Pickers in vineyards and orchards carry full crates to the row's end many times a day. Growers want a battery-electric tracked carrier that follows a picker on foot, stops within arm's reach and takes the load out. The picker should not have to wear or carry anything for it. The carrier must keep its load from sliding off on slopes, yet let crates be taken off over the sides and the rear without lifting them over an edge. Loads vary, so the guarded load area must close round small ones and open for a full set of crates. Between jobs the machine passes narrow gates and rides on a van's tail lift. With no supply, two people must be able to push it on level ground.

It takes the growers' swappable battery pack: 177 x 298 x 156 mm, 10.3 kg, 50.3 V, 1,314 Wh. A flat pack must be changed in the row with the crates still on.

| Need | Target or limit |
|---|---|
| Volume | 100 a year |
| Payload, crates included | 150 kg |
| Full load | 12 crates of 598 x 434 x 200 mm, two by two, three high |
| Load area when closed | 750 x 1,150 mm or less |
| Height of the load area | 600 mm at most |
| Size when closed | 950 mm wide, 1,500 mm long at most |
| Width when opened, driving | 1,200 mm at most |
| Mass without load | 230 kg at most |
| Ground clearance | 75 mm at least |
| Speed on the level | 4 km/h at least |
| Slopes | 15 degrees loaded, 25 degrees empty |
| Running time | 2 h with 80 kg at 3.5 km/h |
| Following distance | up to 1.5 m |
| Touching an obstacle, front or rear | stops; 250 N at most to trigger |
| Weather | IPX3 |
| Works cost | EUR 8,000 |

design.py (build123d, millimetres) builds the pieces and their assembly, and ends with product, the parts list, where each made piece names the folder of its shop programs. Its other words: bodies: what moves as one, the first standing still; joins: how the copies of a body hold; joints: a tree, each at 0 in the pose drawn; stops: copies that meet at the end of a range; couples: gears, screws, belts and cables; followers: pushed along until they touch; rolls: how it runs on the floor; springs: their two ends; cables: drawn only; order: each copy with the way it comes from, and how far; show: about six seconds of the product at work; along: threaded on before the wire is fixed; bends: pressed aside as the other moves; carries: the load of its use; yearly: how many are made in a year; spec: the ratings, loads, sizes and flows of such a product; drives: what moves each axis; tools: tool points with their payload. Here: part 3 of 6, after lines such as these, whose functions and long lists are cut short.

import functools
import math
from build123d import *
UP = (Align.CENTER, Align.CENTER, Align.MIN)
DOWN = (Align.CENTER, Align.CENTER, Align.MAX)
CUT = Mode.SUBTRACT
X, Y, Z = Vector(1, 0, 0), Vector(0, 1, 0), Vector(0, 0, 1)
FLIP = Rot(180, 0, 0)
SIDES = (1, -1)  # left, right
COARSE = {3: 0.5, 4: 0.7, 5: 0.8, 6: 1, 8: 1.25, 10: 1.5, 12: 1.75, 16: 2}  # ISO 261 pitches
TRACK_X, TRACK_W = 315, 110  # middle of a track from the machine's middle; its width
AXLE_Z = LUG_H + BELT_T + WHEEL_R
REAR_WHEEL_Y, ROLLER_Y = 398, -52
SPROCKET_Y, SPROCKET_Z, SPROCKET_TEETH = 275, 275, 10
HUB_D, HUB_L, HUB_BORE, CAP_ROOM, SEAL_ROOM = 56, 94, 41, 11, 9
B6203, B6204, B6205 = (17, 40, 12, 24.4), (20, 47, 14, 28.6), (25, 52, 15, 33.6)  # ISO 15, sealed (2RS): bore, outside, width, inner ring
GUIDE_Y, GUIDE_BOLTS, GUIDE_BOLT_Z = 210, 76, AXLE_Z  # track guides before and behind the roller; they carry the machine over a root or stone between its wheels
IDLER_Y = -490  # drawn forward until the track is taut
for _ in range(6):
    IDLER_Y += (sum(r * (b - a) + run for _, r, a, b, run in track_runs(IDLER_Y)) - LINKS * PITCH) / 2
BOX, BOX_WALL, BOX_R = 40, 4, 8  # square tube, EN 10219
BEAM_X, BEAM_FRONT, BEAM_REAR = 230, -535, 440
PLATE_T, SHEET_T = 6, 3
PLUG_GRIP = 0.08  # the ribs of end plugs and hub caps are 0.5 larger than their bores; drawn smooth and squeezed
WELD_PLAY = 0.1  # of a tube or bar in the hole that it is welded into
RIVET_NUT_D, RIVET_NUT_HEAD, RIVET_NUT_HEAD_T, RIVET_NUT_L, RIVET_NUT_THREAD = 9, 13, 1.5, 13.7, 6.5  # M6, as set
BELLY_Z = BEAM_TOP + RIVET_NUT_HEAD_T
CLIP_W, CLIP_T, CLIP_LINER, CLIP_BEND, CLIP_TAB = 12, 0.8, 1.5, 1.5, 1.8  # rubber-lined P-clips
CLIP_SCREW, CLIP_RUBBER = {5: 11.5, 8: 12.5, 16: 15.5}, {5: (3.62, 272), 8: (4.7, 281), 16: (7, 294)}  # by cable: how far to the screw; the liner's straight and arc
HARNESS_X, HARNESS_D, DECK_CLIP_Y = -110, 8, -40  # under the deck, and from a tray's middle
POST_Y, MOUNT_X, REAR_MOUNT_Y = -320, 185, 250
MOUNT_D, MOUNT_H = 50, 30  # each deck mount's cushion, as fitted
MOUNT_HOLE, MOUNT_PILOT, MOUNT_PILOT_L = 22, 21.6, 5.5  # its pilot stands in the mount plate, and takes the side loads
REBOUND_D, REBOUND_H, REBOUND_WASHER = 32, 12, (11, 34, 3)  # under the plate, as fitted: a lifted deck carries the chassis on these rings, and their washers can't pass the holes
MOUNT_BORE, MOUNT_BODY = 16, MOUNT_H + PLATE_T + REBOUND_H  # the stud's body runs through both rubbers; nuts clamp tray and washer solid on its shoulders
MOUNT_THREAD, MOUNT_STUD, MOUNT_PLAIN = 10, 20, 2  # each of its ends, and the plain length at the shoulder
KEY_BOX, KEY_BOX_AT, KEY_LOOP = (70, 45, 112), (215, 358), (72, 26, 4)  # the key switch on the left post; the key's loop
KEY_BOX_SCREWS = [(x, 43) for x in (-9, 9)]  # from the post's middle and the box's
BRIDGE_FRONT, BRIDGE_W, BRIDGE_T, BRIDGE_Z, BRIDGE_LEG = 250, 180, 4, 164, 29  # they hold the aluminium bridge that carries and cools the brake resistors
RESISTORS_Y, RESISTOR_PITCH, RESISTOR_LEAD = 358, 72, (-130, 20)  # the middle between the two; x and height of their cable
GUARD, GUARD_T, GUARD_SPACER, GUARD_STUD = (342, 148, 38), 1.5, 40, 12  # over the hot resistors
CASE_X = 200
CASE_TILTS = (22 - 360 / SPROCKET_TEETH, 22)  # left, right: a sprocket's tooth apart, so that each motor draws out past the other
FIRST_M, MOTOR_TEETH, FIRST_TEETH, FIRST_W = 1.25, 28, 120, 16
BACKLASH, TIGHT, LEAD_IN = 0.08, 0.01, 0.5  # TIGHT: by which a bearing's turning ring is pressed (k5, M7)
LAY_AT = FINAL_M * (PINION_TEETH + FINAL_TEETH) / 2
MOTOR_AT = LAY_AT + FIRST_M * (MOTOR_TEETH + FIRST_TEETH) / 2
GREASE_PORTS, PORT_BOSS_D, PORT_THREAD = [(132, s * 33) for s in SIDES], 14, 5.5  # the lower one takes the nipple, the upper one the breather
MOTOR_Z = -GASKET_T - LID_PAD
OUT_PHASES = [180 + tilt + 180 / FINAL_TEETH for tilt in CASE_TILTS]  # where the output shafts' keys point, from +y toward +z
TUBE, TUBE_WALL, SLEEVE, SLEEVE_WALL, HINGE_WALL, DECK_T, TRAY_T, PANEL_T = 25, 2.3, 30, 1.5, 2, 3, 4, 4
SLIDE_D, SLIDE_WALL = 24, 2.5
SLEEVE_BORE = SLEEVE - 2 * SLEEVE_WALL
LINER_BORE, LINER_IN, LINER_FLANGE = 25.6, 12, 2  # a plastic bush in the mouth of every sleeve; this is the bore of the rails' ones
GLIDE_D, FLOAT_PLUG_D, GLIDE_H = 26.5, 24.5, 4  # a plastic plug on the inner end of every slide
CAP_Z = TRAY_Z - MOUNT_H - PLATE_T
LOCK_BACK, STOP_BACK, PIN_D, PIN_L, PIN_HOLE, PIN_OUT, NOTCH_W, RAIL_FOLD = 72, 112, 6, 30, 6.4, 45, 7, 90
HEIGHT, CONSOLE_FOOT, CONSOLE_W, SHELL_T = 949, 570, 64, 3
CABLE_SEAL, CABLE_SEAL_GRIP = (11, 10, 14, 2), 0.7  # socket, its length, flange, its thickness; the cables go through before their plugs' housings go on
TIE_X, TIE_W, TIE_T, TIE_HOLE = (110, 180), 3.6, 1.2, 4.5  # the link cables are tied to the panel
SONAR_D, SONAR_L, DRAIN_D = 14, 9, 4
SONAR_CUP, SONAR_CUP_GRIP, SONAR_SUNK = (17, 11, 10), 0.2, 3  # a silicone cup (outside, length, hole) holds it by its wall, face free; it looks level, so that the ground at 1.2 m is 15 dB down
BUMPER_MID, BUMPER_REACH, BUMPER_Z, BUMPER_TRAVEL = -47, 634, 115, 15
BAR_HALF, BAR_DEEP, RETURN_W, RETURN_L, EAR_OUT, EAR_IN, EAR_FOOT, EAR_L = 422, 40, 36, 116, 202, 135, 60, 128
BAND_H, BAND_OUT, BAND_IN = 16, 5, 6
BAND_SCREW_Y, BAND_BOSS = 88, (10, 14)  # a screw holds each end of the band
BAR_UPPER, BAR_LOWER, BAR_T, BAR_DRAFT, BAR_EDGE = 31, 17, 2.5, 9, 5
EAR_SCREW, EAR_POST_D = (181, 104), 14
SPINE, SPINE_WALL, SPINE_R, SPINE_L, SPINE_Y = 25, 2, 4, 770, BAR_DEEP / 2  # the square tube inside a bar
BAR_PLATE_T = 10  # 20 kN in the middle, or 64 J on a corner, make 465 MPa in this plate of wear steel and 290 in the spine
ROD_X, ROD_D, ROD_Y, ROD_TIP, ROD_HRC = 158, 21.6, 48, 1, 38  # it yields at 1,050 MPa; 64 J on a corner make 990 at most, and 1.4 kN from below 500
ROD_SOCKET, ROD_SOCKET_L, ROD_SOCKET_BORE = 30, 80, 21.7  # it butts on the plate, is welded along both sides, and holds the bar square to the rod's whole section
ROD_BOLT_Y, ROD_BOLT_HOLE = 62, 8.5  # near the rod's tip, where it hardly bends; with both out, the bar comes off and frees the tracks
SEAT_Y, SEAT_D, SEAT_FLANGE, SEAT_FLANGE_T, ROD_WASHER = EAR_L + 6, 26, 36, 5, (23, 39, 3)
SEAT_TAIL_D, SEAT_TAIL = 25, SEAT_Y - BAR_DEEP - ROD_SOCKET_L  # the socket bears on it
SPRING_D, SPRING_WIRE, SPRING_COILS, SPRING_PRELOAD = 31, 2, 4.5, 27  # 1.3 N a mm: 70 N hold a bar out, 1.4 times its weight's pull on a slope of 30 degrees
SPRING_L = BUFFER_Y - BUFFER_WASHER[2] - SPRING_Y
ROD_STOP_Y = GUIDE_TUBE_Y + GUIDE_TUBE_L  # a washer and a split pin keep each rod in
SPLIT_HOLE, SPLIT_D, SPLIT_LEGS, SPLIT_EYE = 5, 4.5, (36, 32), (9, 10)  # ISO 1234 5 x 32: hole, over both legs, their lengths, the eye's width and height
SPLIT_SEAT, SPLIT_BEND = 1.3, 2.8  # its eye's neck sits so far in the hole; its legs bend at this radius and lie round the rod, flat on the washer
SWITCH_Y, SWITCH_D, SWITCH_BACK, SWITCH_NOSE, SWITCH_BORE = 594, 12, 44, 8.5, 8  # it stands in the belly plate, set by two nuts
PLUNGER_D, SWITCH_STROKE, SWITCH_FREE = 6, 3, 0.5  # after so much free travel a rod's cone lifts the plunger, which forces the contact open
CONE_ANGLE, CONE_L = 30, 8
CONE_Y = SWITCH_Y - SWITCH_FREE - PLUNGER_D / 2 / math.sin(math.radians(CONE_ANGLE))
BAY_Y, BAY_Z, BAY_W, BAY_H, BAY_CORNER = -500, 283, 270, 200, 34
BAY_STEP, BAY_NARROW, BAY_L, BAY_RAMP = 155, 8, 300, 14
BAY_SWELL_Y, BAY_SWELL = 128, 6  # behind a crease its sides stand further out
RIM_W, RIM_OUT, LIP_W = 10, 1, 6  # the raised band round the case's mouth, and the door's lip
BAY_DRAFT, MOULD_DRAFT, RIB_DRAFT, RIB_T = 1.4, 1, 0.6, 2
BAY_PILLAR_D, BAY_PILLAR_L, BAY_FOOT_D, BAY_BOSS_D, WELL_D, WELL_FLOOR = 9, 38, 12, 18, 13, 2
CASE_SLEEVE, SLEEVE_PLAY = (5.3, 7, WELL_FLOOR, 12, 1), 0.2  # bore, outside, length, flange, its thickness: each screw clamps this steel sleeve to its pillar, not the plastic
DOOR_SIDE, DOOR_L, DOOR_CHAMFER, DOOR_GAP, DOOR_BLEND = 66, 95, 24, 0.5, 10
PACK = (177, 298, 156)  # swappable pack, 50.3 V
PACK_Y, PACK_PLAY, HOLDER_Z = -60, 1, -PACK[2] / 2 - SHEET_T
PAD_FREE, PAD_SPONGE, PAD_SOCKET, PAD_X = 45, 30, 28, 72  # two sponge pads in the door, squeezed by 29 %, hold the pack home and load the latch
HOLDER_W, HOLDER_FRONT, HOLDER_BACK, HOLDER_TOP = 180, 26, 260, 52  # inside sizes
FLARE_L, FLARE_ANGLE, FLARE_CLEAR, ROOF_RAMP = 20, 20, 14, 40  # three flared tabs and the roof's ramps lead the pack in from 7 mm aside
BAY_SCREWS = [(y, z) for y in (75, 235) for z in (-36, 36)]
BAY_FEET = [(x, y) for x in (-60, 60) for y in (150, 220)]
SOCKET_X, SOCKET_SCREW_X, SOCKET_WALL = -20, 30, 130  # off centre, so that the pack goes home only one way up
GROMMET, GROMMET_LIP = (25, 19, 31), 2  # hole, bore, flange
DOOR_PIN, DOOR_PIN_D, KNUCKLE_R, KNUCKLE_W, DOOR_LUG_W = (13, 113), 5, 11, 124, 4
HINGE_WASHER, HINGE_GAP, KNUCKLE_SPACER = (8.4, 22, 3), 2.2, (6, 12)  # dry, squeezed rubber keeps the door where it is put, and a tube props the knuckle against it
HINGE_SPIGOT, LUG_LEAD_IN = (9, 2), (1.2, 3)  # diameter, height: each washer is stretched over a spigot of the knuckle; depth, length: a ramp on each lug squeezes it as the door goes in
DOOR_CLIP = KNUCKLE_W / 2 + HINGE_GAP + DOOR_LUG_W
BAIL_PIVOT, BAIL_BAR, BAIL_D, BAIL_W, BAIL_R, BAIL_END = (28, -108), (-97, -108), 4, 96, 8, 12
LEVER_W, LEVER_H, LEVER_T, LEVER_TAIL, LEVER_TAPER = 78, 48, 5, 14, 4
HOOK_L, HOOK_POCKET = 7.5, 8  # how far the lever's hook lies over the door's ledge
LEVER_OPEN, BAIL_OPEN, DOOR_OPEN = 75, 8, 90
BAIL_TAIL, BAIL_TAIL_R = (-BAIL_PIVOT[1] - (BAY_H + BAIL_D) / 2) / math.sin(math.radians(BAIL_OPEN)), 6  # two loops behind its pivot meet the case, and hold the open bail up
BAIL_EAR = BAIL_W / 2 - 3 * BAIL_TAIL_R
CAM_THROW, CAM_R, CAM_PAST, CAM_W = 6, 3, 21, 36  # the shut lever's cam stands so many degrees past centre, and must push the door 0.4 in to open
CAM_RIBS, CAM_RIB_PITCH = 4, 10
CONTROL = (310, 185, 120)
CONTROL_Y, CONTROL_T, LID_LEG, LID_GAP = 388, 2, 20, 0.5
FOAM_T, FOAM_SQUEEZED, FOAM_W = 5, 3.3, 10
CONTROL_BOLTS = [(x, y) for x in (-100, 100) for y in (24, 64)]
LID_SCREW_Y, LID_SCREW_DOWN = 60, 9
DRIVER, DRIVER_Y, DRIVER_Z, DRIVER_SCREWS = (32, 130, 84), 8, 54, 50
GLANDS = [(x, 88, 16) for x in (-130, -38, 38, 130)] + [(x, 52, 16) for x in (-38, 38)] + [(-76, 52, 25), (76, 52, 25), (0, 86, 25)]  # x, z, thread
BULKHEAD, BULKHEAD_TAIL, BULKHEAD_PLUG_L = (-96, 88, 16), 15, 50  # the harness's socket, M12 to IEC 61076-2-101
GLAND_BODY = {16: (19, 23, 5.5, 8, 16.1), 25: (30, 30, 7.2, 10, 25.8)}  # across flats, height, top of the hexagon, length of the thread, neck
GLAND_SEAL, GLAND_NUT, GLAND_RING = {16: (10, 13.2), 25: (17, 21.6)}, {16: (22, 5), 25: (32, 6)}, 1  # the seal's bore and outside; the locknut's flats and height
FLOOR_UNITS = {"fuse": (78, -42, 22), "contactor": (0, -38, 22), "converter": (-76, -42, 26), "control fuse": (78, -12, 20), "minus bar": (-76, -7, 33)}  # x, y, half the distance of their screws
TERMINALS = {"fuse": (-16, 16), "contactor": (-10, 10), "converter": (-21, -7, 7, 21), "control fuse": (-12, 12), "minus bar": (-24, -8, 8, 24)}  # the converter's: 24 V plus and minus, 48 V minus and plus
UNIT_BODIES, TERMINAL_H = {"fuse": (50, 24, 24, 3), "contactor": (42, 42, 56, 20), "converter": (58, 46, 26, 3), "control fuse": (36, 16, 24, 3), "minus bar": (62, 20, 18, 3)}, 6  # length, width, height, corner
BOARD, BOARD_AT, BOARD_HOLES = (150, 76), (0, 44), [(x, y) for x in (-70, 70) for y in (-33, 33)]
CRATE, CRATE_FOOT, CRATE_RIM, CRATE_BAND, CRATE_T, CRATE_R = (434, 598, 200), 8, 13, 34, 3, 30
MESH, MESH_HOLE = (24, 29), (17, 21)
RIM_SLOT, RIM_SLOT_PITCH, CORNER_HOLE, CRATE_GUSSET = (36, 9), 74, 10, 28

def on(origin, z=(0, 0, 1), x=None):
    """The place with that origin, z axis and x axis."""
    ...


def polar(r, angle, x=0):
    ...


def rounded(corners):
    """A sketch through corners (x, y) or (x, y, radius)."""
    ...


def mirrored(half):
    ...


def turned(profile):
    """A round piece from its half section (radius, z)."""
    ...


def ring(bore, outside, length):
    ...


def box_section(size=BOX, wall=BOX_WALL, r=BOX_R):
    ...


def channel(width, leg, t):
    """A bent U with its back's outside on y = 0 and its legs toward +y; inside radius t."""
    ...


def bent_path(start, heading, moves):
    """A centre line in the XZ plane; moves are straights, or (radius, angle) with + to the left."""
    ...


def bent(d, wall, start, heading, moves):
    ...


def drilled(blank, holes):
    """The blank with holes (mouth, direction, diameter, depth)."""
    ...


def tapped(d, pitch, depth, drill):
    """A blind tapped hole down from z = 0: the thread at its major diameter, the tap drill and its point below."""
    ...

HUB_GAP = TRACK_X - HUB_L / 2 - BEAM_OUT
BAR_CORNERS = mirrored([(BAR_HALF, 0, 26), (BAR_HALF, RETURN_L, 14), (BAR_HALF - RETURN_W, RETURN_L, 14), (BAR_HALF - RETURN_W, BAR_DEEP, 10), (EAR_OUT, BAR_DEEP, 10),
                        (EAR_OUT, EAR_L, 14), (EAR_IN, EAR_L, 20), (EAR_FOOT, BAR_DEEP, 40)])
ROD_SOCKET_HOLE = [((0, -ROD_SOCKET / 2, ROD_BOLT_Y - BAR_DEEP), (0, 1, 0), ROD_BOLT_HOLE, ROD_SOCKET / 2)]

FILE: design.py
def make_rod_socket():
    """z runs inward from the end of the plate's notch, and y down."""
    with BuildPart() as socket:
        with BuildSketch():
            Rectangle(ROD_SOCKET, ROD_SOCKET)
        extrude(amount=ROD_SOCKET_L)
        with Locations((0, 0, ROD_SOCKET_L)):
            CounterSinkHole(ROD_SOCKET_BORE / 2, ROD_SOCKET_BORE / 2 + LEAD_IN, counter_sink_angle=90)
    return drilled(socket.part, ROD_SOCKET_HOLE)


def make_band_boss():
    return ring(5, *BAND_BOSS)


def make_bumper_spine():
    with BuildPart() as spine:
        with BuildSketch(Plane.YZ):
            add(box_section(SPINE, SPINE_WALL, SPINE_R))
        extrude(amount=SPINE_L / 2, both=True)
    return spine.part


def make_bumper_band():
    with BuildPart() as band:
        with BuildLine() as edge:
            FilletPolyline((-BAR_HALF, RETURN_L - 14), (-BAR_HALF, 0), (BAR_HALF, 0), (BAR_HALF, RETURN_L - 14), radius=BAR_CORNERS[0][2])
        with BuildSketch(Plane((-BAR_HALF, RETURN_L - 14, 0), x_dir=(1, 0, 0), z_dir=(0, -1, 0))):
            add(rounded([(BAND_IN, BAND_H / 2), (-BAND_OUT, BAND_H / 2, BAND_OUT), (-BAND_OUT, -BAND_H / 2, BAND_OUT), (BAND_IN, -BAND_H / 2)]))
            Rectangle(BAND_IN, BAR_PLATE_T, align=(Align.MIN, Align.CENTER), mode=CUT)
        sweep(path=edge.line)
        with Locations(on((0, BAND_SCREW_Y, 0), X)):
            Hole(2.75)
    return band.part


EAR_POST = (BAR_T - BAND_H / 2 - BAR_LOWER, BAND_H / 2 + BAR_UPPER - BAR_T)


def make_ear_post():
    with BuildPart() as post:
        with Locations((0, 0, EAR_POST[0])):
            Cylinder(EAR_POST_D / 2, EAR_POST[1] - EAR_POST[0], align=UP)
        with Locations(on((0, 0, EAR_POST[0]), (0, 0, -1)), on((0, 0, EAR_POST[1]))):
            add(tapped(6, 1, 13, 17), mode=CUT)
    return post.part


ROD_PIN_Y = ROD_STOP_Y + ROD_WASHER[2] + SPLIT_D / 2
ROD_PIN_HOLE = [((ROD_D / 2, 0, ROD_PIN_Y), (-1, 0, 0), SPLIT_HOLE, ROD_D)]
ROD_THREAD = [((0, -ROD_D / 2, ROD_BOLT_Y), (0, 1, 0), 8, ROD_D)]


def make_bumper_rod():
    """z runs inward from the bar's face, and y down."""
    r, end = ROD_D / 2, CONE_Y + CONE_L
    return drilled(turned([(0, ROD_Y), (r - ROD_TIP, ROD_Y), (r, ROD_Y + ROD_TIP), (r, CONE_Y), (r - lean(CONE_L, CONE_ANGLE), end), (0, end)]), ROD_PIN_HOLE + ROD_THREAD)


def make_spring_seat():
    """It is bonded on its rod; the socket pushes its tail, and its nose ends the stroke and drives the buffer."""
    length, bore = SEAT_FLANGE_T + SPRING_L - BUMPER_TRAVEL, (ROD_D + WELD_PLAY) / 2
    return turned([(bore, -SEAT_TAIL), (SEAT_TAIL_D / 2, -SEAT_TAIL), (SEAT_TAIL_D / 2, 0), (SEAT_FLANGE / 2, 0), (SEAT_FLANGE / 2, SEAT_FLANGE_T), (SEAT_D / 2, SEAT_FLANGE_T),
                   (SEAT_D / 2, length - 0.5), (SEAT_D / 2 - 0.5, length), (bore, length)])


def make_bumper_spring():
    return ring(SPRING_D - 2 * SPRING_WIRE, SPRING_D, SPRING_L)


# ================================================================ battery bay
def lean(height, angle=MOULD_DRAFT):
    return height * math.tan(math.radians(angle))


def bay_section(inset, corner=BAY_CORNER, swell=0):
    w, h, c = BAY_W / 2 - inset + swell, BAY_H / 2 - inset, corner - 0.6 * inset
    shoulder = w - lean(h - c, BAY_DRAFT)
    return rounded(mirrored([(shoulder - c, -h, 14), (shoulder, c - h, 14), (w, 0), (shoulder, h - c, 14), (shoulder - c, h, 14)]))


def bay_body(stations, blend=0):
    """Straight flanks between stations (y, inset[, corner, swell]); the first two creases may be blended."""
    with BuildPart() as body:
        for y, *size in stations:
            with BuildSketch(Plane.XZ.offset(-y)):
                add(bay_section(*size))
        loft(ruled=True)
        if blend:
            fillet([e for e in body.edges() for y, *_ in stations[:2] if abs((e @ 0).Y - y) + abs((e @ 1).Y - y) < 0.001], blend)
    return body.part


def bay_half(wall, way):
    """The case's upper or lower half as a solid, so much inside its skin; its rim and back lean for the mould."""
    n, h, rear = BAY_NARROW, BAY_H / 2 + RIM_OUT + 1, (BAY_CORNER, BAY_NARROW + BAY_SWELL)
    with BuildPart() as body:
        add(bay_body([(-2, wall - RIM_OUT), (RIM_W, wall - RIM_OUT), (RIM_W + 2 * RIM_OUT, wall), (BAY_SWELL_Y + wall / 5, wall), (BAY_SWELL_Y + BAY_RAMP + wall / 5, wall, BAY_CORNER, BAY_SWELL),
                      (BAY_STEP - wall / 3, wall, BAY_CORNER, BAY_SWELL), (BAY_STEP + BAY_RAMP - wall / 3, n + wall, *rear), (BAY_L - 18 - wall / 2, n + wall, *rear), (BAY_L - wall, n + 16 + 0.55 * wall, *rear)]))
        with BuildSketch(Plane.YZ):
            add(rounded([(-wall, 0), (BAY_L - wall, 0), (BAY_L - wall - lean(h), way * h), (lean(h, RIB_DRAFT) - wall, way * h)][::way]))
        extrude(amount=BAY_W, both=True, mode=Mode.INTERSECT)
    return body.part


def rib(place, width, length, height):
    """A drafted rib that rises from place."""
    with BuildPart() as part:
        with BuildSketch(place):
            Rectangle(width, length)
        extrude(amount=height, taper=RIB_DRAFT)
    return part.part


def pillar_length(y):
    return BAY_PILLAR_L + BAY_SWELL * (y > BAY_SWELL_Y)


def screw_wells(s, way):
    """What a side core takes out of one wall."""
    hole = (CASE_SLEEVE[1] + SLEEVE_PLAY) / 2
    well = turned([(0, -1), (hole, -1), (hole, WELL_FLOOR), (WELL_D / 2, WELL_FLOOR), (WELL_D / 2, 25 + BAY_SWELL), (0, 25 + BAY_SWELL)])
    return [on((s * (HOLDER_W / 2 + SHEET_T + pillar_length(y)), y, z), s * X) * well for y, z in BAY_SCREWS if z * way > 0]


def bay_shell(way):
    with BuildPart() as shell:
        add(bay_half(0, way))
        add(bay_half(SHELL_T, way), mode=CUT)
        add([well for s in SIDES for well in screw_wells(s, way)], mode=CUT)
        with Locations(on((SOCKET_X, BAY_L, 0), Y)):
            Cylinder(GROMMET[0] / 2, 4 * SHELL_T, mode=CUT)
    return shell.part


def cross_hole(spot, d, half):
    """A hole along x through two ears, drilled from each side."""
    return [((s * half, *spot), (-s, 0, 0), d, 8) for s in SIDES]


def upper_case_moulding():
    (y, z), roof = DOOR_PIN, BAY_H / 2
    with BuildPart() as case:
        add(bay_shell(1))
        with BuildPart() as lugs:  # the door's hinge
            add([rib(Pos(s * (DOOR_CLIP - DOOR_LUG_W / 2), y, roof - 1), DOOR_LUG_W, 80, 30) for s in SIDES])
            with BuildSketch(Plane.YZ):
                add(rounded([(y - KNUCKLE_R, roof - 1), (y + 26, roof - 1), (y + KNUCKLE_R, z + KNUCKLE_R, 5), (y - KNUCKLE_R + 0.5, z + KNUCKLE_R, 5)]))
            extrude(amount=BAY_W, both=True, mode=Mode.INTERSECT)
            (deep, long), face, front = LUG_LEAD_IN, DOOR_CLIP - DOOR_LUG_W, y - KNUCKLE_R
            with BuildSketch(Plane.XY.offset(roof - 1)):  # the washers' lead-in
                add(rounded(mirrored([(face + deep, front), (face - deep, front + 2 * long)])))
            extrude(amount=30, taper=-RIB_DRAFT, mode=CUT)
        add([rib(Pos(s * 30, y + KNUCKLE_R + 10.2, roof - 1), SHELL_T, 20, z + KNUCKLE_R + 3 - roof) for s in SIDES])  # stop the open door
        with BuildPart() as guides:  # over the pack
            add([rib(on((s * 50, BAY_STEP / 2, roof - 2), -Z, X), RIB_T, BAY_STEP - 20, 30) for s in SIDES])
            with BuildSketch(Plane.YZ):
                low = PACK[2] / 2 + PACK_PLAY
                add(rounded([(RIM_W, roof), (RIM_W + ROOF_RAMP, low), (BAY_STEP, low), (BAY_STEP, roof)]))
            extrude(amount=BAY_W, both=True, mode=Mode.INTERSECT)
    return case.part


HINGE_SPIGOT_END = KNUCKLE_W / 2 - lean(DOOR_PIN[0] + DOOR_GAP, RIB_DRAFT) + HINGE_SPIGOT[1]
LUG_HOLES, KNUCKLE_HOLES = cross_hole(DOOR_PIN, DOOR_PIN_D + 0.2, DOOR_CLIP), cross_hole(DOOR_PIN, DOOR_PIN_D + 0.3, HINGE_SPIGOT_END)
BAIL_HOLES = cross_hole(BAIL_PIVOT, BAIL_D + 0.3, BAIL_EAR)


def make_upper_battery_case():
    return drilled(upper_case_moulding(), LUG_HOLES)


def lower_case_moulding():
    floor, (y, z) = -BAY_H / 2, BAIL_PIVOT
    with BuildPart() as case:
        add(bay_shell(-1))
        for x, foot in BAY_FEET:  # collars round the holder's feet
            wall, top, r, hole = floor + SHELL_T / 2 + BAY_NARROW * (foot > BAY_STEP), HOLDER_Z - 3, BAY_BOSS_D / 2, BAY_FOOT_D / 2 + 0.4
            with Locations((x, foot)):
                add(turned([(0, floor), (r - lean(wall - floor), floor), (r, wall), (r - lean(top - wall), top), (0, top)]))
                add(turned([(0, floor), (hole + lean(wall - floor), floor), (hole, wall), (hole + lean(top - wall), top), (0, top)]), mode=CUT)
        with BuildPart() as ears:  # the bail's bearings
            add([rib(on((s * (BAIL_EAR - 0.5 - DOOR_LUG_W / 2), y, floor + 1), -Z, X), DOOR_LUG_W, 60, 20) for s in SIDES])
            with BuildSketch(Plane.YZ):
                add(rounded([(y - 12, floor + 1), (y - 7, z - 7, 5), (y + 7, z - 7, 5), (y + 16, floor + 1)]))
            extrude(amount=BAY_W, both=True, mode=Mode.INTERSECT)
    return case.part


def make_lower_battery_case():
    return drilled(lower_case_moulding(), BAIL_HOLES)


LEDGE_Z = BAIL_BAR[1] + LEVER_H - 16  # the lever's hook rests on this ledge of the door
DOOR_INSET = lean(DOOR_SIDE - DOOR_GAP)


def door_block(y, half, low, high, deep):
    """A drafted block from y, forward if deep is positive."""
    with BuildPart() as block:
        with BuildSketch(Plane.XZ.offset(-y)):
            with Locations((0, (low + high) / 2)):
                Rectangle(2 * half, high - low)
        extrude(amount=abs(deep), dir=(0, -deep, 0), taper=RIB_DRAFT)
    return block.part


def door_outside():
    (y, z), r, roof = DOOR_PIN, KNUCKLE_R, BAY_H / 2
    with BuildPart() as door:
        add(bay_body([(-DOOR_L, DOOR_CHAMFER, BAY_CORNER + 12), (-DOOR_SIDE, DOOR_INSET), (-DOOR_GAP - LIP_W - 2 * RIM_OUT, lean(LIP_W)), (-DOOR_GAP - LIP_W, lean(LIP_W) - RIM_OUT), (-DOOR_GAP, -RIM_OUT)], DOOR_BLEND))
        with BuildPart() as knuckle:
            add([door_block(-DOOR_GAP, KNUCKLE_W / 2, roof - 20, z + 20, deep) for deep in (DOOR_L, -30)])
            with BuildSketch(Plane.YZ):
                add(rounded([(-DOOR_SIDE - 1, roof - 12), (-DOOR_GAP, roof - 12), (-DOOR_GAP, z - r - 0.4), (y + r, z - r, r - 0.5), (y + r, z + r, r - 0.5), (-DOOR_GAP, z + r + 0.3), (-DOOR_SIDE, z + r - 1, 4)]))
            extrude(amount=BAY_W, both=True, mode=Mode.INTERSECT)
        with BuildPart() as spigots:  # for the hinge washers
            with Locations((0, y, z)):
                Cylinder(HINGE_SPIGOT[0] / 2, 2 * HINGE_SPIGOT_END, rotation=(0, 90, 0))
            chamfer(spigots.edges().filter_by(GeomType.CIRCLE), LEAD_IN)
        add(door_block(DOOR_BLEND / 2 - DOOR_SIDE, LEVER_W / 2 + 4, DOOR_INSET - roof, -roof / 2, DOOR_L - DOOR_SIDE + DOOR_BLEND / 2))  # the latch's seat
        add(door_block(-DOOR_L, LEVER_W / 2 + 1, LEDGE_Z, LEDGE_Z + 11, -HOOK_POCKET), mode=CUT)  # and the pocket for its hook
        with GridLocations(CAM_RIB_PITCH, 0, CAM_RIBS, 1):  # the lever's cam pushes on the ends of these ribs
            add(door_block(-DOOR_GAP, 2, BAIL_BAR[1] - 6, 2.5 - roof, -DOOR_GAP - BAIL_BAR[0] - polar(CAM_THROW, CAM_PAST)[0] - CAM_R))
    return door.part


PAD_PLACES = [on((s * PAD_X, SHELL_T - DOOR_L, 0), Y, X) for s in SIDES]


def door_moulding():
    t, roof = SHELL_T, BAY_H / 2
    with BuildPart() as door:
        add(door_outside())
        with BuildPart(mode=CUT) as inside:
            add(bay_body([(t - DOOR_L, DOOR_CHAMFER + t - 1, BAY_CORNER + 12), (1 - DOOR_SIDE, t + DOOR_INSET), (0, t)], DOOR_BLEND - t))
            add(door_block(2 - DOOR_SIDE, LEVER_W / 2 + 4 - t, DOOR_INSET + t + 0.3 - roof, -roof / 2, DOOR_L - DOOR_SIDE + 2 - t))
            add(door_block(-DOOR_L, LEVER_W / 2 + 1 + t, LEDGE_Z - t, LEDGE_Z + 11 + t, -HOOK_POCKET - t), mode=CUT)
        back = DOOR_PIN[0] + KNUCKLE_R + 2
        add(door_block(back, KNUCKLE_W / 2 - t, roof - 1.3, DOOR_PIN[1] + KNUCKLE_R - t + 0.3, back + DOOR_SIDE - t), mode=CUT)
        r, high = PAD_SOCKET / 2, DOOR_L + PACK_Y - t - PACK_PLAY
        taper = lean(high, RIB_DRAFT)
        with Locations(*PAD_PLACES):  # the pads' sockets also stop the pack in a crash
            add(turned([(r, -1), (r + RIB_T, -1), (r + RIB_T - taper, high), (r + taper, high)]))
    return door.part


def make_battery_door():
    return drilled(door_moulding(), KNUCKLE_HOLES)


KNUCKLE_ROOM = KNUCKLE_W - 2 * SHELL_T - 2 * lean(KNUCKLE_R + 2 + KNUCKLE_SPACER[1] / 2, RIB_DRAFT)


def make_knuckle_spacer():
    return ring(*KNUCKLE_SPACER, KNUCKLE_ROOM)


def make_door_pad():
    with BuildPart() as pad:
        Cylinder(PAD_SPONGE / 2, PAD_FREE, align=UP)
    return pad.part


def rubber_grommet(hole, bore, flange, panel):
    with BuildPart() as grommet:
        with Locations((0, 0, GROMMET_LIP / 2), (0, 0, -panel - GROMMET_LIP / 2)):
            Cylinder(flange / 2, GROMMET_LIP)
        fillet(grommet.edges(), 0.4 * GROMMET_LIP)
        Cylinder(hole / 2, panel, align=DOWN)
        Hole(bore / 2)
        fillet(grommet.edges().filter_by(GeomType.CIRCLE).filter_by(lambda e: abs(e.radius - bore / 2) < 0.01), 0.2 * GROMMET_LIP)
    return grommet.part


PILLAR_THREAD = (5, COARSE[5], 10, 14)  # thread, pitch, how deep it is tapped and drilled
FOOT_L = BAY_H / 2 + HOLDER_Z


def case_pillar(length):
    with BuildPart() as pillar:
        Cylinder(BAY_PILLAR_D / 2, length, align=UP)
        with Locations((0, 0, length)):
            add(tapped(*PILLAR_THREAD), mode=CUT)
    return pillar.part


def make_long_pillar():
    return case_pillar(BAY_PILLAR_L + BAY_SWELL)


def make_short_pillar():
    return case_pillar(BAY_PILLAR_L)


def make_holder_foot():
    return ring(6, BAY_FOOT_D, FOOT_L)


def make_door_pin():
    r, end = DOOR_PIN_D / 2, DOOR_CLIP + 3.5
    half = [(0, end), (r - 0.4, end), (r, end - 0.4), (r, DOOR_CLIP + 0.75), (2, DOOR_CLIP + 0.75), (2, DOOR_CLIP), (r, DOOR_CLIP)]  # grooves for DIN 6799 clips
    return turned(half + [(x, -z) for x, z in reversed(half)])


def make_door_pin_clip():
    with BuildPart() as clip:
        with BuildSketch():
            Circle(4.65)
            Circle(2, mode=CUT)
            Rectangle(3.3, 6, align=(Align.CENTER, Align.MIN), mode=CUT)
        extrude(amount=0.7)
    return clip.part


def bail_path():
    """In its own plane: z runs from its pivot to the lever."""
    r = BAIL_TAIL_R
    half = [BAIL_END, (r, -90), BAIL_TAIL - 2 * r, (r, 180), BAIL_TAIL - r + math.dist(BAIL_PIVOT, BAIL_BAR) - BAIL_R, (BAIL_R, 90)]
    return (BAIL_EAR - BAIL_END, 0), 0, [*half, BAIL_W - 2 * BAIL_R, *reversed(half)]


def make_latch_bail():
    return bent(BAIL_D, 0, *bail_path())


def make_latch_lever():
    """About the bail's bar; it lies against the door and hooks over its ledge."""
    back, ledge = -DOOR_L - BAIL_BAR[0], LEDGE_Z - BAIL_BAR[1]
    with BuildPart() as lever:
        with BuildSketch(Plane.YZ):
            Circle(6.5)
            with Locations(polar(CAM_THROW, -CAM_PAST)):
                Circle(CAM_R)
            add(rounded([(-6.5, 0), (back, 0), (back, ledge), (back + HOOK_L, ledge), (back + HOOK_L, ledge + 3), (back, ledge + 6), (back - 4, LEVER_H), (back - 4 - LEVER_T, LEVER_H, 2), (-6.5, ledge)]))
            Circle(BAIL_D / 2 - 0.04, mode=CUT)
            Rectangle(8, BAIL_D - 0.6, rotation=-135, align=(Align.MIN, Align.CENTER), mode=CUT)  # it clips over the bar
        extrude(amount=LEVER_W / 2, both=True)
        tail = math.degrees(math.asin((DOOR_INSET + lean(20, RIB_DRAFT) - BAY_H / 2 - BAIL_BAR[1]) / LEVER_TAIL)) - LEVER_OPEN
        for s in SIDES:  # two tails meet the door's underside when it is open
            with BuildSketch(Plane.YZ.offset(s * CAM_W / 2)):
                Polygon(polar(5, tail - 70), polar(LEVER_TAIL, tail - 14), polar(LEVER_TAIL, tail), polar(5, tail + 30), align=None)
            extrude(amount=s * (LEVER_W - CAM_W) / 2)
        with BuildSketch(Plane.XZ):  # it narrows toward its ears, and has a finger notch between them
            half, ear = LEVER_W / 2, LEVER_W / 2 - LEVER_TAPER
            add(rounded(mirrored([(half, -2 * LEVER_TAIL), (half, LEVER_TAIL), (ear, LEVER_H, 2), (ear - 7, LEVER_H, 2), (ear - 12, ledge + 8, 3)])))
        extrude(amount=2 * LEVER_TAIL, both=True, mode=Mode.INTERSECT)
        with Locations(*[(0, -6.5, z) for z in (10, 16, 22)]):  # grip ribs
            Box(LEVER_W - 20, 2.4, 2)
    return lever.part


FLARES = [(Plane((0, HOLDER_FRONT, HOLDER_Z + SHEET_T), x_dir=-Y, z_dir=X), HOLDER_W + 2 * (SHEET_T - FLARE_CLEAR))]  # where each begins, x forward and y outward; its width
FLARES += [(Plane((s * HOLDER_W / 2, HOLDER_FRONT, (HOLDER_Z + FLARE_CLEAR + HOLDER_TOP) / 2), x_dir=-Y, z_dir=s * Z), HOLDER_TOP - HOLDER_Z - FLARE_CLEAR) for s in SIDES]


def holder_channel():
    floor, t = HOLDER_Z, SHEET_T
    end = HOLDER_BACK - 3 * t
    with BuildPart() as holder:
        with BuildSketch(Plane((0, HOLDER_FRONT, floor), x_dir=(1, 0, 0), z_dir=(0, -1, 0))):
            add(channel(HOLDER_W + 2 * t, HOLDER_TOP - floor, t))
        extrude(amount=HOLDER_FRONT - end)
        with BuildSketch(Plane.YZ):  # the socket's wall
            add(rounded([(end, floor), (HOLDER_BACK + t, floor, 2 * t), (HOLDER_BACK + t, 30), (HOLDER_BACK, 30), (HOLDER_BACK, floor + t, t), (end, floor + t)]))
        extrude(amount=SOCKET_WALL / 2, both=True)
        for x, d in ((-SOCKET_SCREW_X, 5.5), (0, 22), (SOCKET_SCREW_X, 5.5)):
            with Locations(on((SOCKET_X + x, HOLDER_BACK, 0), (0, 1, 0))):
                Cylinder(d / 2, 3 * t, mode=CUT)
    return holder.part


def make_battery_holder():
    t = SHEET_T
    faces = []
    for y, r in ((0, 2 * t), (t, t)):
        knee = lean(r, FLARE_ANGLE / 2)
        run, rise = polar(FLARE_L + knee, FLARE_ANGLE)
        faces.append([(-t, y), (knee, y, r), (knee + run, y + rise)])
    flare = rounded(faces[0] + faces[1][::-1])
    with BuildPart() as holder:
        add(holder_channel())
        for place, width in FLARES:
            extrude(place * flare, amount=width / 2, both=True)
    return holder.part


def make_battery():
    """y runs back from its handle."""
    with BuildPart() as pack:
        with BuildSketch(Plane.XZ):
            RectangleRounded(PACK[0], PACK[2], 14)
        extrude(amount=-PACK[1])
        with Locations(*[(s * 36, 0, -8) for s in SIDES]):  # finger wells each side of the handle
            Box(38, 70, 100, mode=CUT)
        with Locations((0, 26, -8)):
            Box(40, 18, 100, mode=CUT)
        with Locations((SOCKET_X, PACK[1], 0)):
            Box(60.4, 24, 24.4, mode=CUT)
    return pack.part


def make_battery_socket():
    """z runs from its wall into the pack."""
    deep = HOLDER_BACK - PACK_Y - PACK[1]
    with BuildPart() as socket:
        Box(84, 44, deep, align=UP)
        Box(60, 24, deep + 11, align=UP)
        Cylinder(9, 8, align=DOWN)
        with GridLocations(2 * SOCKET_SCREW_X, 0, 2, 1):
            Cylinder(2.5, 12, align=UP, mode=CUT)
    return socket.part


# ================================================================ control box
def folded_tray(length, width, height, t):
    """A floor on z = 0 with four walls folded up."""
    with BuildPart() as tray:
        with BuildSketch(Plane.YZ):
            add(channel(width, height, t))
        extrude(amount=length / 2 - 3 * t, both=True)
        with BuildSketch(Plane.XZ):
            add(channel(length, height, t))
        extrude(amount=width / 2 - 3 * t, both=True)
        with BuildSketch(Plane.XY.offset(3 * t)):
            with GridLocations(0, width - t, 1, 2):
                Rectangle(length - 2 * t - 1, t)
            with GridLocations(length - t, 0, 2, 1):
                Rectangle(t, width - 2 * t - 1)
        extrude(amount=height - 3 * t)
    return tray.part


def floor_screws():
    return [(x + s * half, y) for x, y, half in FLOOR_UNITS.values() for s in SIDES]


def make_control_box():
    # The corners' seams of box and lid are closed with sealant after coating, and the box's reliefs drain it; drawn open
    (length, width, height), t = CONTROL, CONTROL_T
    floor = [(*spot, 6.6) for spot in CONTROL_BOLTS] + [(*spot, 4.5) for spot in floor_screws()] + [(BOARD_AT[0] + x, BOARD_AT[1] + y, 4.2) for x, y in BOARD_HOLES]
    walls = [(k * LID_SCREW_Y, height - LID_SCREW_DOWN, 5.4) for k in SIDES] + [(DRIVER_Y + k * DRIVER_SCREWS, DRIVER_Z, 4.5) for k in SIDES]
    return drilled(folded_tray(length, width, height, t), [((x, y, 0), (0, 0, 1), d, t) for x, y, d in floor] + [((-length / 2, y, z), (1, 0, 0), d, length) for y, z, d in walls]
                   + [((x, -width / 2, z), (0, 1, 0), d + 0.2, t) for x, z, d in [*GLANDS, BULKHEAD]])


def make_control_lid():
    length, width = (size + 2 * (CONTROL_T + LID_GAP) for size in CONTROL[:2])
    return drilled(folded_tray(length, width, LID_LEG, CONTROL_T), [((-length / 2, k * LID_SCREW_Y, CONTROL_T + FOAM_SQUEEZED + LID_SCREW_DOWN), (1, 0, 0), 4.5, length) for k in SIDES])


def make_lid_gasket():
    with BuildPart() as gasket:
        with BuildSketch():
            RectangleRounded(CONTROL[0] - 1, CONTROL[1] - 1, 3)
            RectangleRounded(CONTROL[0] - 2 * FOAM_W, CONTROL[1] - 2 * FOAM_W, 3, mode=CUT)
        extrude(amount=FOAM_T)
    return gasket.part


def make_servo_driver():
    """z runs from its cooling face, x along the wall, y up."""
    deep, length, height = DRIVER
    with BuildPart() as driver:
        Box(length, height, 8, align=UP)
        Box(length - 10, height - 8, deep - 8, align=UP)
        with Locations((0, 14, 0)):
            Box(length - 30, 16, deep, align=UP)  # terminal strip and keyed plugs
        with GridLocations(2 * DRIVER_SCREWS, 0, 2, 1):
            Cylinder(2, 10, align=UP, mode=CUT)
    return driver.part


def floor_unit(name):
    """A bought unit with a foot, two tapped holes and its terminals on top."""
    half, body = FLOOR_UNITS[name][2], UNIT_BODIES[name]
    with BuildPart() as unit:
        with BuildSketch():
            RectangleRounded(2 * half + 12, body[1], 4)
        extrude(amount=10)
        with BuildSketch():
            RectangleRounded(body[0], body[1], body[3])
        extrude(amount=body[2])
        with Locations(*[(x, 0, body[2]) for x in TERMINALS[name]]):
            Cylinder(4, TERMINAL_H, align=UP)
        with GridLocations(2 * half, 0, 2, 1):
            Cylinder(2, 9, align=UP, mode=CUT)
    return unit.part


def make_fuse_holder():
    return floor_unit("fuse")


def make_control_fuse():
    return floor_unit("control fuse")


def make_contactor():
    return floor_unit("contactor")


def make_converter():
    return floor_unit("converter")


def make_minus_bar():
    return floor_unit("minus bar")


KEY_UP, KEY_EYE = 22, 24  # the lock above the box's middle; the key's eye out from the box


def make_key_switch():
    """Its back lies on y = 0; the lock faces outboard."""
    with BuildPart() as box:
        Box(*KEY_BOX, align=(Align.CENTER, Align.MAX, Align.CENTER))
        fillet(box.edges().filter_by(Axis.Y), 6)
        with Locations(on((KEY_BOX[0] / 2, -KEY_BOX[1] / 2, KEY_UP), X, Y)):
            Cylinder(11, 5, align=UP)
            Box(8, 2, 24, mode=CUT)
        with Locations(*[on((BEAM_X - KEY_BOX_AT[0] + x, 0, z), Y) for x, z in KEY_BOX_SCREWS]):
            Cylinder(2.5, 12, align=DOWN, mode=CUT)
    return box.part


def make_key():
    with BuildPart() as key:
        with BuildSketch():
            add(rounded([(-12, -4), (7, -4), (7, -10, 3), (KEY_EYE + 6, -10, 6), (KEY_EYE + 6, 10, 6), (7, 10, 3), (7, 4), (-12, 4)]))
            with Locations((KEY_EYE, 0)):
                Circle(3.5, mode=CUT)
        extrude(amount=1, both=True)
    return key.part


# ================================================================ crates
def crate_mesh(columns, half_rows, top):
    """One field of diamond holes that hangs from top."""
    spots = [(i * MESH[0] / 2, top - j * MESH[1] / 2) for j in range(half_rows + 1) for i in range(-columns, columns + 1) if (i + j) % 2]
    with BuildSketch() as mesh:
        with Locations(*spots):
            Polygon((MESH_HOLE[0] / 2, 0), (0, MESH_HOLE[1] / 2), (-MESH_HOLE[0] / 2, 0), (0, -MESH_HOLE[1] / 2), align=None)
        with Locations((0, top)):
            Rectangle(columns * MESH[0] - 2, half_rows * MESH[1] / 2 - 1, align=(Align.CENTER, Align.MAX), mode=Mode.INTERSECT)
    return mesh.sketch

def make_crate():
    (w, length, h), t, rim = CRATE, CRATE_T, CRATE_RIM
    band = h - CRATE_BAND
    with BuildPart() as crate:
        for z0, z1, inset in ((0, CRATE_FOOT, rim + t + 1), (CRATE_FOOT, CRATE_FOOT + t, 3), (CRATE_FOOT, h, rim), (band, band + t, 0), (h - t, h, 0)):
            with BuildSketch(Plane.XY.offset(z0)):
                RectangleRounded(w - 2 * inset, length - 2 * inset, CRATE_R + rim - inset)
            extrude(amount=z1 - z0)
        with BuildSketch(Plane.XY.offset(CRATE_FOOT + t)):  # upright ribs
            with Locations(*[(s * x, 0) for s in SIDES for x in (50, 166)]):
                Rectangle(t, length - 8)
            with Locations(*[(0, s * y) for s in SIDES for y in (74, 222)]):
                Rectangle(w - 8, t)
        extrude(amount=h - CRATE_FOOT - 2 * t)
        with BuildSketch(Plane.XY.offset(band + t)):  # short ribs in the rim
            with Locations(*[(0, y) for y in (-148, 0, 148)]):
                Rectangle(w - 8, t)
        extrude(amount=CRATE_BAND - 2 * t)
        for turn, x, y in ((0, w / 2 - rim, length / 2 - rim - CRATE_R), (90, length / 2 - rim, w / 2 - rim - CRATE_R)):  # gussets at the foot of the corners
            for s in SIDES:
                with BuildSketch(Rot(0, 0, turn) * Plane.XZ.offset(s * y - t / 2).location):
                    add(rounded(mirrored([(x + rim - 4, CRATE_FOOT + t), (x, CRATE_FOOT + t + CRATE_GUSSET)])))
                extrude(amount=t)
        for z0, z1, inset in ((t, CRATE_FOOT + t, rim + 2 * t + 1), (CRATE_FOOT + t, h, rim + t)):
            with BuildSketch(Plane.XY.offset(z0)):
                RectangleRounded(w - 2 * inset, length - 2 * inset, CRATE_R + rim - inset)
            extrude(amount=z1 - z0, mode=CUT)
        with BuildSketch(Plane.XZ):
            with GridLocations(216, 0, 2, 1):
                add(crate_mesh(4, 10, band - 4))
            with Locations((0, band - 17)):
                Rectangle(90, 30)  # hand hole
            with Locations((0, band - CORNER_HOLE)), GridLocations(w - 2 * (rim + CRATE_R - CORNER_HOLE / 2), 0, 2, 1):
                Circle(CORNER_HOLE / 2)
        extrude(amount=length, both=True, mode=CUT)
        with BuildSketch(Plane.YZ):
            with GridLocations(148, 0, 3, 1):
                add(crate_mesh(5, 9, band - 4))
            with Locations((0, band + CRATE_BAND / 2)), GridLocations(RIM_SLOT_PITCH, 0, 6, 1):
                Rectangle(*RIM_SLOT)
            with Locations((0, band - CORNER_HOLE)), GridLocations(length - 2 * (rim + CRATE_R + CORNER_HOLE), 0, 2, 1):
                Circle(CORNER_HOLE / 2)
        extrude(amount=w, both=True, mode=CUT)
    return crate.part


# ================================================================ standard parts
FLANGED = {5: (8, 5.4, 11.8, 5), 6: (10, 6.6, 14.2, 6), 8: (13, 8.1, 18, 8), 10: (15, 9.2, 22.3, 10)}  # DIN 6921 and 6923: across flats, bolt head, flange, nut


def hexagon(flats, z0, z1, bore=0):
    with BuildPart() as part:
        with BuildSketch(Plane.XY.offset(z0)):
            RegularPolygon(flats / 2, 6, major_radius=False)
            if bore:
                Circle(bore / 2, mode=CUT)
        extrude(amount=z1 - z0)
    return part.part


@functools.cache
def flange_bolt(d, length):
    flats, head, flange, _ = FLANGED[d]
    with BuildPart() as bolt:
        add(turned([(0, -length), (d / 2, -length), (d / 2, 0), (flange / 2, 0), (flange / 2, 1.1), (flats / 2, 2.2), (0, 2.2)]))
        add(hexagon(flats, 1, head))
    return bolt.part


@functools.cache
def flange_nut(d):
    flats, _, flange, height = FLANGED[d]
    with BuildPart() as nut:
        add(turned([(d / 2, 0), (flange / 2, 0), (flange / 2, 1.1), (flats / 2, 2.2), (d / 2, 2.2)]))
        add(hexagon(flats, 1, height, d))
    return nut.part


@functools.cache
def round_screw(d, length, head, high, edge=0.4):
    """Socket cap, button or pan head."""
    with BuildPart() as screw:
        Cylinder(head / 2, high, align=UP)
        fillet(screw.edges().group_by(Axis.Z)[-1], edge)
        Cylinder(d / 2, length, align=DOWN)
        add(hexagon(0.7 * d, 0.45 * high, high), mode=CUT)
    return screw.part


def bearing_rings(size):
    bore, outside, width, between = size
    return ring(bore, between, width), ring(between + 0.1, outside, width)


def make_hub_cap():
    r = (B6204[1] + PLUG_GRIP) / 2
    return turned([(r, -8), (r, 0), (r + 2, 0), (r + 2, 1.5), (r - 3, 5), (0, 6), (0, 4.5), (r - 4, 3.5), (r - 1.5, 0), (r - 1.5, -8)])


def tube_plug(outside, bore):
    r = (bore + PLUG_GRIP) / 2
    return turned([(0, 3), (outside / 2 - 2, 3), (outside / 2, 1.5), (outside / 2, 0), (r, 0), (r, -12), (r - 2, -12), (r - 2, 0), (0, 0)])


def slide_plug(d):
    r, bore = d / 2, (SLIDE_D - 2 * SLIDE_WALL + PLUG_GRIP) / 2
    return turned([(0, GLIDE_H), (r - 1, GLIDE_H), (r, GLIDE_H - 1), (r, 0), (bore, 0), (bore, -12), (bore - 2, -12), (bore - 2, 0), (0, 0)])


def sleeve_bush(bore, outside=SLEEVE_BORE + PLUG_GRIP):
    r, seat, flange = bore / 2, outside / 2, SLEEVE / 2
    return turned([(r + LEAD_IN, LINER_FLANGE), (flange, LINER_FLANGE), (flange, 0), (seat, 0), (seat, -LINER_IN), (r, -LINER_IN), (r, LINER_FLANGE - LEAD_IN)])


def screw_sleeve(bore, outside, length, flange, flange_t):
    """Its foot stands on z = 0."""
    return turned([(bore / 2, 0), (outside / 2, 0), (outside / 2, length), (flange / 2, length), (flange / 2, length + flange_t), (bore / 2, length + flange_t)])


def make_spring_pin():
    return ring(PIN_D - 2.4, PIN_D, PIN_L)


def make_split_pin():
    """As opened behind its rod. The eye's foot lies on z = 0; the legs run down, and open along x."""
    gap, (wide, high) = 0.05, SPLIT_EYE
    r, centre = (wide - SPLIT_D) / 2 + gap, high - wide / 2
    neck = (centre ** 2 + gap ** 2 - r ** 2) / (2 * (r - gap))
    turn, wrap = math.degrees(math.atan2(centre, neck + gap)), (ROD_D + SPLIT_D) / 2 + 2 * gap
    back = math.asin((SPLIT_BEND + gap) / (wrap - SPLIT_BEND))
    shank, bend = ROD_D / 2 - SPLIT_SEAT + (wrap - SPLIT_BEND) * math.cos(back), math.pi / 2 + back
    with BuildPart() as pin:
        for s, length in zip(SIDES, SPLIT_LEGS):
            with BuildSketch() as wire:  # half round, with the flat inside
                Circle(SPLIT_D / 2)
                with Locations((s * (gap - SPLIT_D), 0)):
                    Rectangle(2 * SPLIT_D, 2 * SPLIT_D, mode=CUT)
            sweep(wire.sketch, path=bent_path((s * gap, 0), -90, [shank, (SPLIT_BEND, s * math.degrees(bend)), (wrap, s * math.degrees((length - shank - SPLIT_BEND * bend) / wrap))]))
        sweep(wire.sketch, path=bent_path((-gap, 0), 90, [(neck, turn), (r, -180 - 2 * turn), (neck, turn)]))
    return pin.part


def make_guard_spacer():
    with BuildPart() as spacer:
        add(hexagon(8, 0, GUARD_SPACER))
        Cylinder(2.5, GUARD_STUD, align=DOWN)
        with Locations((0, 0, GUARD_SPACER)):
            Cylinder(2.5, GUARD_STUD, align=DOWN, mode=CUT)
    return spacer.part


def make_beam_plug():
    with BuildPart() as plug:
        with BuildSketch():
            RectangleRounded(BOX, BOX, BOX_R)
        extrude(amount=4)
        with BuildSketch():
            add(box_section(BOX - 2 * BOX_WALL + PLUG_GRIP, 1.5, BOX_R - BOX_WALL))
        extrude(amount=-14)
    return plug.part


def make_rivet_nut():
    # Its knurl bites into the hole, and its neck is folded to a collar behind the wall; drawn plain
    r, neck = RIVET_NUT_D / 2 + 0.04, RIVET_NUT_THREAD - RIVET_NUT_L
    return turned([(3.6, RIVET_NUT_HEAD_T), (RIVET_NUT_HEAD / 2, RIVET_NUT_HEAD_T), (RIVET_NUT_HEAD / 2, 0), (r, 0), (r, -RIVET_NUT_L), (3, -RIVET_NUT_L), (3, neck), (3.6, neck)])


def clip_band(d):
    """The cable runs along y above the origin; the screw is toward +x."""
    r, bend, end = d / 2 + CLIP_LINER + CLIP_T / 2, CLIP_BEND + CLIP_T / 2, CLIP_SCREW[d] + CLIP_W / 2
    middle, upper = r + CLIP_T / 2, CLIP_TAB - CLIP_T / 2
    fall = math.degrees(math.asin((middle - upper - bend) / (r + bend)))
    knee = polar(r + bend, fall)[0]
    with BuildPart() as band:
        with BuildLine(Plane.XZ) as path:
            Line((end, CLIP_T / 2), (0, CLIP_T / 2))
            CenterArc((0, middle), r, -90, -270 - fall)
            CenterArc((knee, upper + bend), bend, 180 - fall, 90 + fall)
            Line((knee, upper), (end, upper))
        with BuildSketch(Plane((end, 0, CLIP_T / 2), x_dir=(0, 1, 0), z_dir=(-1, 0, 0))):
            Rectangle(CLIP_W, CLIP_T)
        sweep(path=path.line)
        with Locations((CLIP_SCREW[d], 0)):
            Cylinder(2.65, 10, mode=CUT)
        fillet(band.edges().filter_by(Axis.Z).group_by(Axis.X)[-1], 0.4 * CLIP_W)
    return band.part


def clip_liner(d):
    straight, arc = CLIP_RUBBER[d]
    with BuildPart() as liner:
        with BuildSketch(Plane.YZ) as section:  # a channel that grips the band's edges
            with Locations((0, CLIP_LINER / 2)):
                Rectangle(CLIP_W + 2.4, 2 * CLIP_T + CLIP_LINER)
            with Locations((0, CLIP_T / 2)):
                Rectangle(CLIP_W + 0.1, CLIP_T + 0.1, mode=CUT)
            with Locations((0, -0.5)):
                Rectangle(CLIP_W - 4, 1.2, mode=CUT)
        extrude(amount=straight)
        revolve(section.sketch, axis=Axis((0, 0, d / 2 + CLIP_LINER + CLIP_T), (0, 1, 0)), revolution_arc=arc)
        split(bisect_by=Plane.XY)
    return liner.part


def make_rubber_mount():
    """The cushion stands on z = 0, and its pilot points down."""
    r, pilot, bore = MOUNT_D / 2, MOUNT_PILOT / 2, MOUNT_BORE / 2
    return turned([(bore, MOUNT_H), (r, MOUNT_H), (r, 0), (pilot, 0), (pilot, LEAD_IN - MOUNT_PILOT_L), (pilot - LEAD_IN, -MOUNT_PILOT_L), (bore, -MOUNT_PILOT_L)])


def make_rebound_ring():
    return ring(MOUNT_BORE, REBOUND_D, REBOUND_H)


def make_mount_stud():
    """Its lower shoulder is at z = 0, and both ends are alike."""
    r, m, tip = MOUNT_BORE / 2, MOUNT_THREAD / 2, 1.2
    end = [(0, -MOUNT_STUD), (m - tip, -MOUNT_STUD), (m, tip - MOUNT_STUD), (m, 0), (r - LEAD_IN, 0), (r, LEAD_IN)]
    return turned(end + [(x, MOUNT_BODY - z) for x, z in reversed(end)])


KNOB_STUD = 16


def make_clamp_knob():
    with BuildPart() as knob:
        with BuildSketch(Plane.XY.offset(10)):
            Circle(20)
            with PolarLocations(24, 7):
                Circle(7.5, mode=CUT)
        extrude(amount=12)
        Cylinder(7, 10, align=UP)
        Cylinder(4, KNOB_STUD, align=DOWN)
    return knob.part


def make_lock_pin():
    return turned([(0, -39), (2, -39), (PIN_D / 2, -37), (PIN_D / 2, 0), (4.5, 0), (4.5, 2), (7, 3), (7, 5), (0, 6)])


def gland_hexagon(flats, z0, z1):
    with BuildPart() as part:
        with Locations((0, 0, z0)):
            Cylinder(0.578 * flats, z1 - z0, align=UP)
        chamfer(part.faces().sort_by(Axis.Z)[-1].edges(), 0.05 * flats)
        add(hexagon(flats, z0, z1), mode=Mode.INTERSECT)
    return part.part


def gland_body(d):
    """Its sealing ring lies on the wall at z = 0."""
    (flats, high, seat, thread, neck), (cable, seal) = GLAND_BODY[d], GLAND_SEAL[d]
    end, top = GLAND_RING - thread, 0.66 * high
    with BuildPart() as body:
        add(gland_hexagon(flats, GLAND_RING, seat))
        add(turned([(0, end), (d / 2 - 0.7, end), (d / 2, end + 0.7), (d / 2, GLAND_RING + 0.5), (neck / 2, GLAND_RING + 0.5), (neck / 2, top), (0, top)]))
        add(turned([(0, end), (cable / 2 + 0.4, end), (cable / 2 + 0.4, seat), (seal / 2, seat), (seal / 2, top), (0, top)]), mode=CUT)
    return body.part


def gland_seal(d):
    (flats, high, seat, _, _), (cable, seal) = GLAND_BODY[d], GLAND_SEAL[d]
    with BuildPart() as rubber:
        add(turned([(cable / 2, seat), (seal / 2 - 0.05, seat), (seal / 2 - 0.05, 0.7 * high), (cable / 2 + 0.6, 0.93 * high), (cable / 2, 0.93 * high)]))
        add(ring(d + 0.2, flats, GLAND_RING))
    return rubber.part


def gland_dome(d):
    (flats, high, seat, _, neck), (cable, seal) = GLAND_BODY[d], GLAND_SEAL[d]
    low, mouth, r = seat + 1, cable / 2 + 0.7, 0.48 * flats
    with BuildPart() as dome:
        add(gland_hexagon(flats, low, 0.64 * high))
        with BuildSketch(Plane.XZ):
            with BuildLine():
                Polyline((mouth + 0.5, high), (0, high), (0, low), (r, low), (r, 0.7 * high))
                RadiusArc((r, 0.7 * high), (mouth + 0.5, high), -0.42 * flats)
            make_face()
        revolve(axis=Axis.Z)
        add(turned([(0, low), (neck / 2 + 0.05, low), (neck / 2 + 0.05, 0.67 * high), (seal / 2, 0.7 * high + 0.1), (mouth, 0.93 * high), (mouth, high), (0, high)]), mode=CUT)
    return dome.part


def gland_nut(d):
    flats, high = GLAND_NUT[d]
    with BuildPart() as locknut:
        add(gland_hexagon(flats, CONTROL_T, CONTROL_T + high), rotation=(180, 0, 0))
        Hole(d / 2 + 0.05)
    return locknut.part


def panel_body(d, bezel, high, deep, bore):
    """The fixed part of a sealed panel control: its bezel on z = 0, barrel and terminals behind."""
    return turned([(0, -deep), (d / 2 - 1, -deep), (d / 2 - 1, 6 - deep), (d / 2, 6 - deep), (d / 2, 0), (bezel / 2, 0), (bezel / 2, high), (bore / 2, high), (bore / 2, -4), (0, -4)])


def panel_head(stem, d, z0, z1, edge):
    """Its moving cap or lens."""
    with BuildPart() as head:
        with Locations((0, 0, z0)):
            Cylinder(d / 2, z1 - z0, align=UP)
        fillet(head.edges().group_by(Axis.Z)[-1], edge)
        with Locations((0, 0, -4)):
            Cylinder(stem / 2, z0 + 4, align=UP)
    return head.part


def make_mode_lever():
    with BuildPart() as knob:
        add(panel_head(6, 16, 3.5, 8, 1))
        with BuildSketch(Plane.XY.offset(8)):
            SlotOverall(14, 5, rotation=90)
        extrude(amount=8, taper=5)
    return knob.part


def make_limit_switch():
    """z = 0 at the belly plate's underside, and runs down."""
    r, bore = SWITCH_D / 2, PLUNGER_D / 2
    return turned([(0, -SWITCH_BACK), (r, -SWITCH_BACK), (r, SWITCH_NOSE), (bore, SWITCH_NOSE), (bore, -SWITCH_BORE), (0, -SWITCH_BORE)])


def make_switch_plunger():
    ball = BELLY_Z - AXLE_Z - ROD_D / 2 + SWITCH_STROKE - PLUNGER_D / 2
    with BuildPart() as plunger:
        with Locations((0, 0, ball)):
            Cylinder(PLUNGER_D / 2, ball + SWITCH_BORE / 2, align=DOWN)
            Sphere(PLUNGER_D / 2)
    return plunger.part


def make_grease_nipple():
    with BuildPart() as nipple:
        add(turned([(0, -PORT_THREAD), (3, -PORT_THREAD), (3, 3), (2.2, 4), (2.2, 6), (3.25, 7.5), (3.25, 8.5), (2, 10.5), (0, 10.5)]))
        add(hexagon(7, 0, 3))
    return nipple.part


def make_breather():
    with BuildPart() as breather:
        add(turned([(0, -PORT_THREAD), (3, -PORT_THREAD), (3, 4), (4.5, 4), (4, 10), (0, 10)]))
        add(hexagon(10, 0, 4))
    return breather.part


def make_harness_socket():
    r = BULKHEAD[2] / 2
    return turned([(0, -BULKHEAD_TAIL), (r, -BULKHEAD_TAIL), (r, 0), (10, 0), (10, 3.6), (9.6, 4), (6, 4), (6, -5), (0, -5)])


def make_harness_plug():
    return turned([(0, -4), (6, -4), (6, 4), (7.5, 4), (7.5, 16), (7, 17), (7, BULKHEAD_PLUG_L - 10), (5, BULKHEAD_PLUG_L), (0, BULKHEAD_PLUG_L)])


def make_cable_seal():
    socket, length, flange, t = CABLE_SEAL
    r, bore = (socket + CABLE_SEAL_GRIP) / 2, HARNESS_D / 2
    return turned([(bore, t), (flange / 2, t), (flange / 2, 0), (r, 0), (r, 1 - length), (r - 0.5, -length), (bore, -length)])


def make_transducer_cup():
    outside, length, hole = SONAR_CUP
    r, bore = (outside + SONAR_CUP_GRIP) / 2, (SONAR_D - SONAR_CUP_GRIP) / 2
    return turned([(bore, 0), (r, 0), (r, -length), (hole / 2, -length), (hole / 2, -SONAR_L), (bore, -SONAR_L)])


def make_cable_tie():
    """Round a cable that runs along x on z = 0, and through the panel; its head lies behind."""
    r = HARNESS_D / 2
    with BuildPart() as tie:
        with BuildSketch(Plane.YZ):
            add(rounded(mirrored([(r + TIE_T, -PANEL_T - TIE_T, TIE_T), (r + TIE_T, 2 * r + TIE_T, r + TIE_T - 0.1)])))
            add(rounded(mirrored([(r, -PANEL_T), (r, 2 * r, r - 0.1)])), mode=CUT)
        extrude(amount=TIE_W / 2, both=True)
        with Locations((0, 0, -PANEL_T)):
            Box(6, 6, 4, align=DOWN)
    return tie.part


# ================================================================ where everything stands


def outboard(s, x, y, z, angle=0):
    """A place on one side whose z points outboard."""
    return on((s * x, y, z), s * X, (0, *polar(1, angle)))


def upright(x, y, z, t):
    """For a plate of thickness t that stands lengthwise with its middle at x."""
    return on((x - t / 2, y, z), X, Y)


def lift(z):
    return Pos(0, 0, z)


STATIONS = [(s, name, y) for s in SIDES for name, y in (("idler", IDLER_Y), ("roller", ROLLER_Y), ("rear wheel", REAR_WHEEL_Y))]
WHEELS = [outboard(s, TRACK_X - HUB_L / 2, y, AXLE_Z) for s, _, y in STATIONS]
AXLES = [w * lift(-HUB_GAP) for w in WHEELS]
SLIDERS = [on((s * BEAM_X, IDLER_Y, AXLE_Z), -Y, s * X) for s in SIDES]
BEAM_ENDS = [on((s * BEAM_X, BEAM_FRONT, AXLE_Z), -Y, X) for s in SIDES]
GUIDES = [(s, ROLLER_Y + k * GUIDE_Y) for s in SIDES for k in SIDES]
GUIDE_BOLTS_AT = [(s, y + k * GUIDE_BOLTS / 2) for s, y in GUIDES for k in SIDES]
MOUNTS = [on((s * MOUNT_X, y, CAP_Z), Z, s * X) for y in (POST_Y, REAR_MOUNT_Y) for s in SIDES]
MOUNT_FEET = [mount * lift(-REBOUND_H) for mount in MOUNTS]
CASES = [outboard(s, CASE_X, SPROCKET_Y, SPROCKET_Z, 180 + tilt) for s, tilt in zip(SIDES, CASE_TILTS)]
OUTPUTS = [outboard(s, CASE_X, SPROCKET_Y, SPROCKET_Z, phase) for s, phase in zip(SIDES, OUT_PHASES)]
LAYS = [case * Pos(LAY_AT, 0) * Rot(0, 0, 180) for case in CASES]
MOTORS = [case * Pos(MOTOR_AT, 0, MOTOR_Z) for case in CASES]
ROTORS = [motor * Rot(0, 0, 180 / MOTOR_TEETH) for motor in MOTORS]
PORTS = [[case * Pos(GREASE_PORTS[0][0], low * s * GREASE_PORTS[0][1], MOTOR_Z) * FLIP for s, case in zip(SIDES, CASES)] for low in SIDES]
BRIDGE = Pos(0, RESISTORS_Y, BRIDGE_Z)
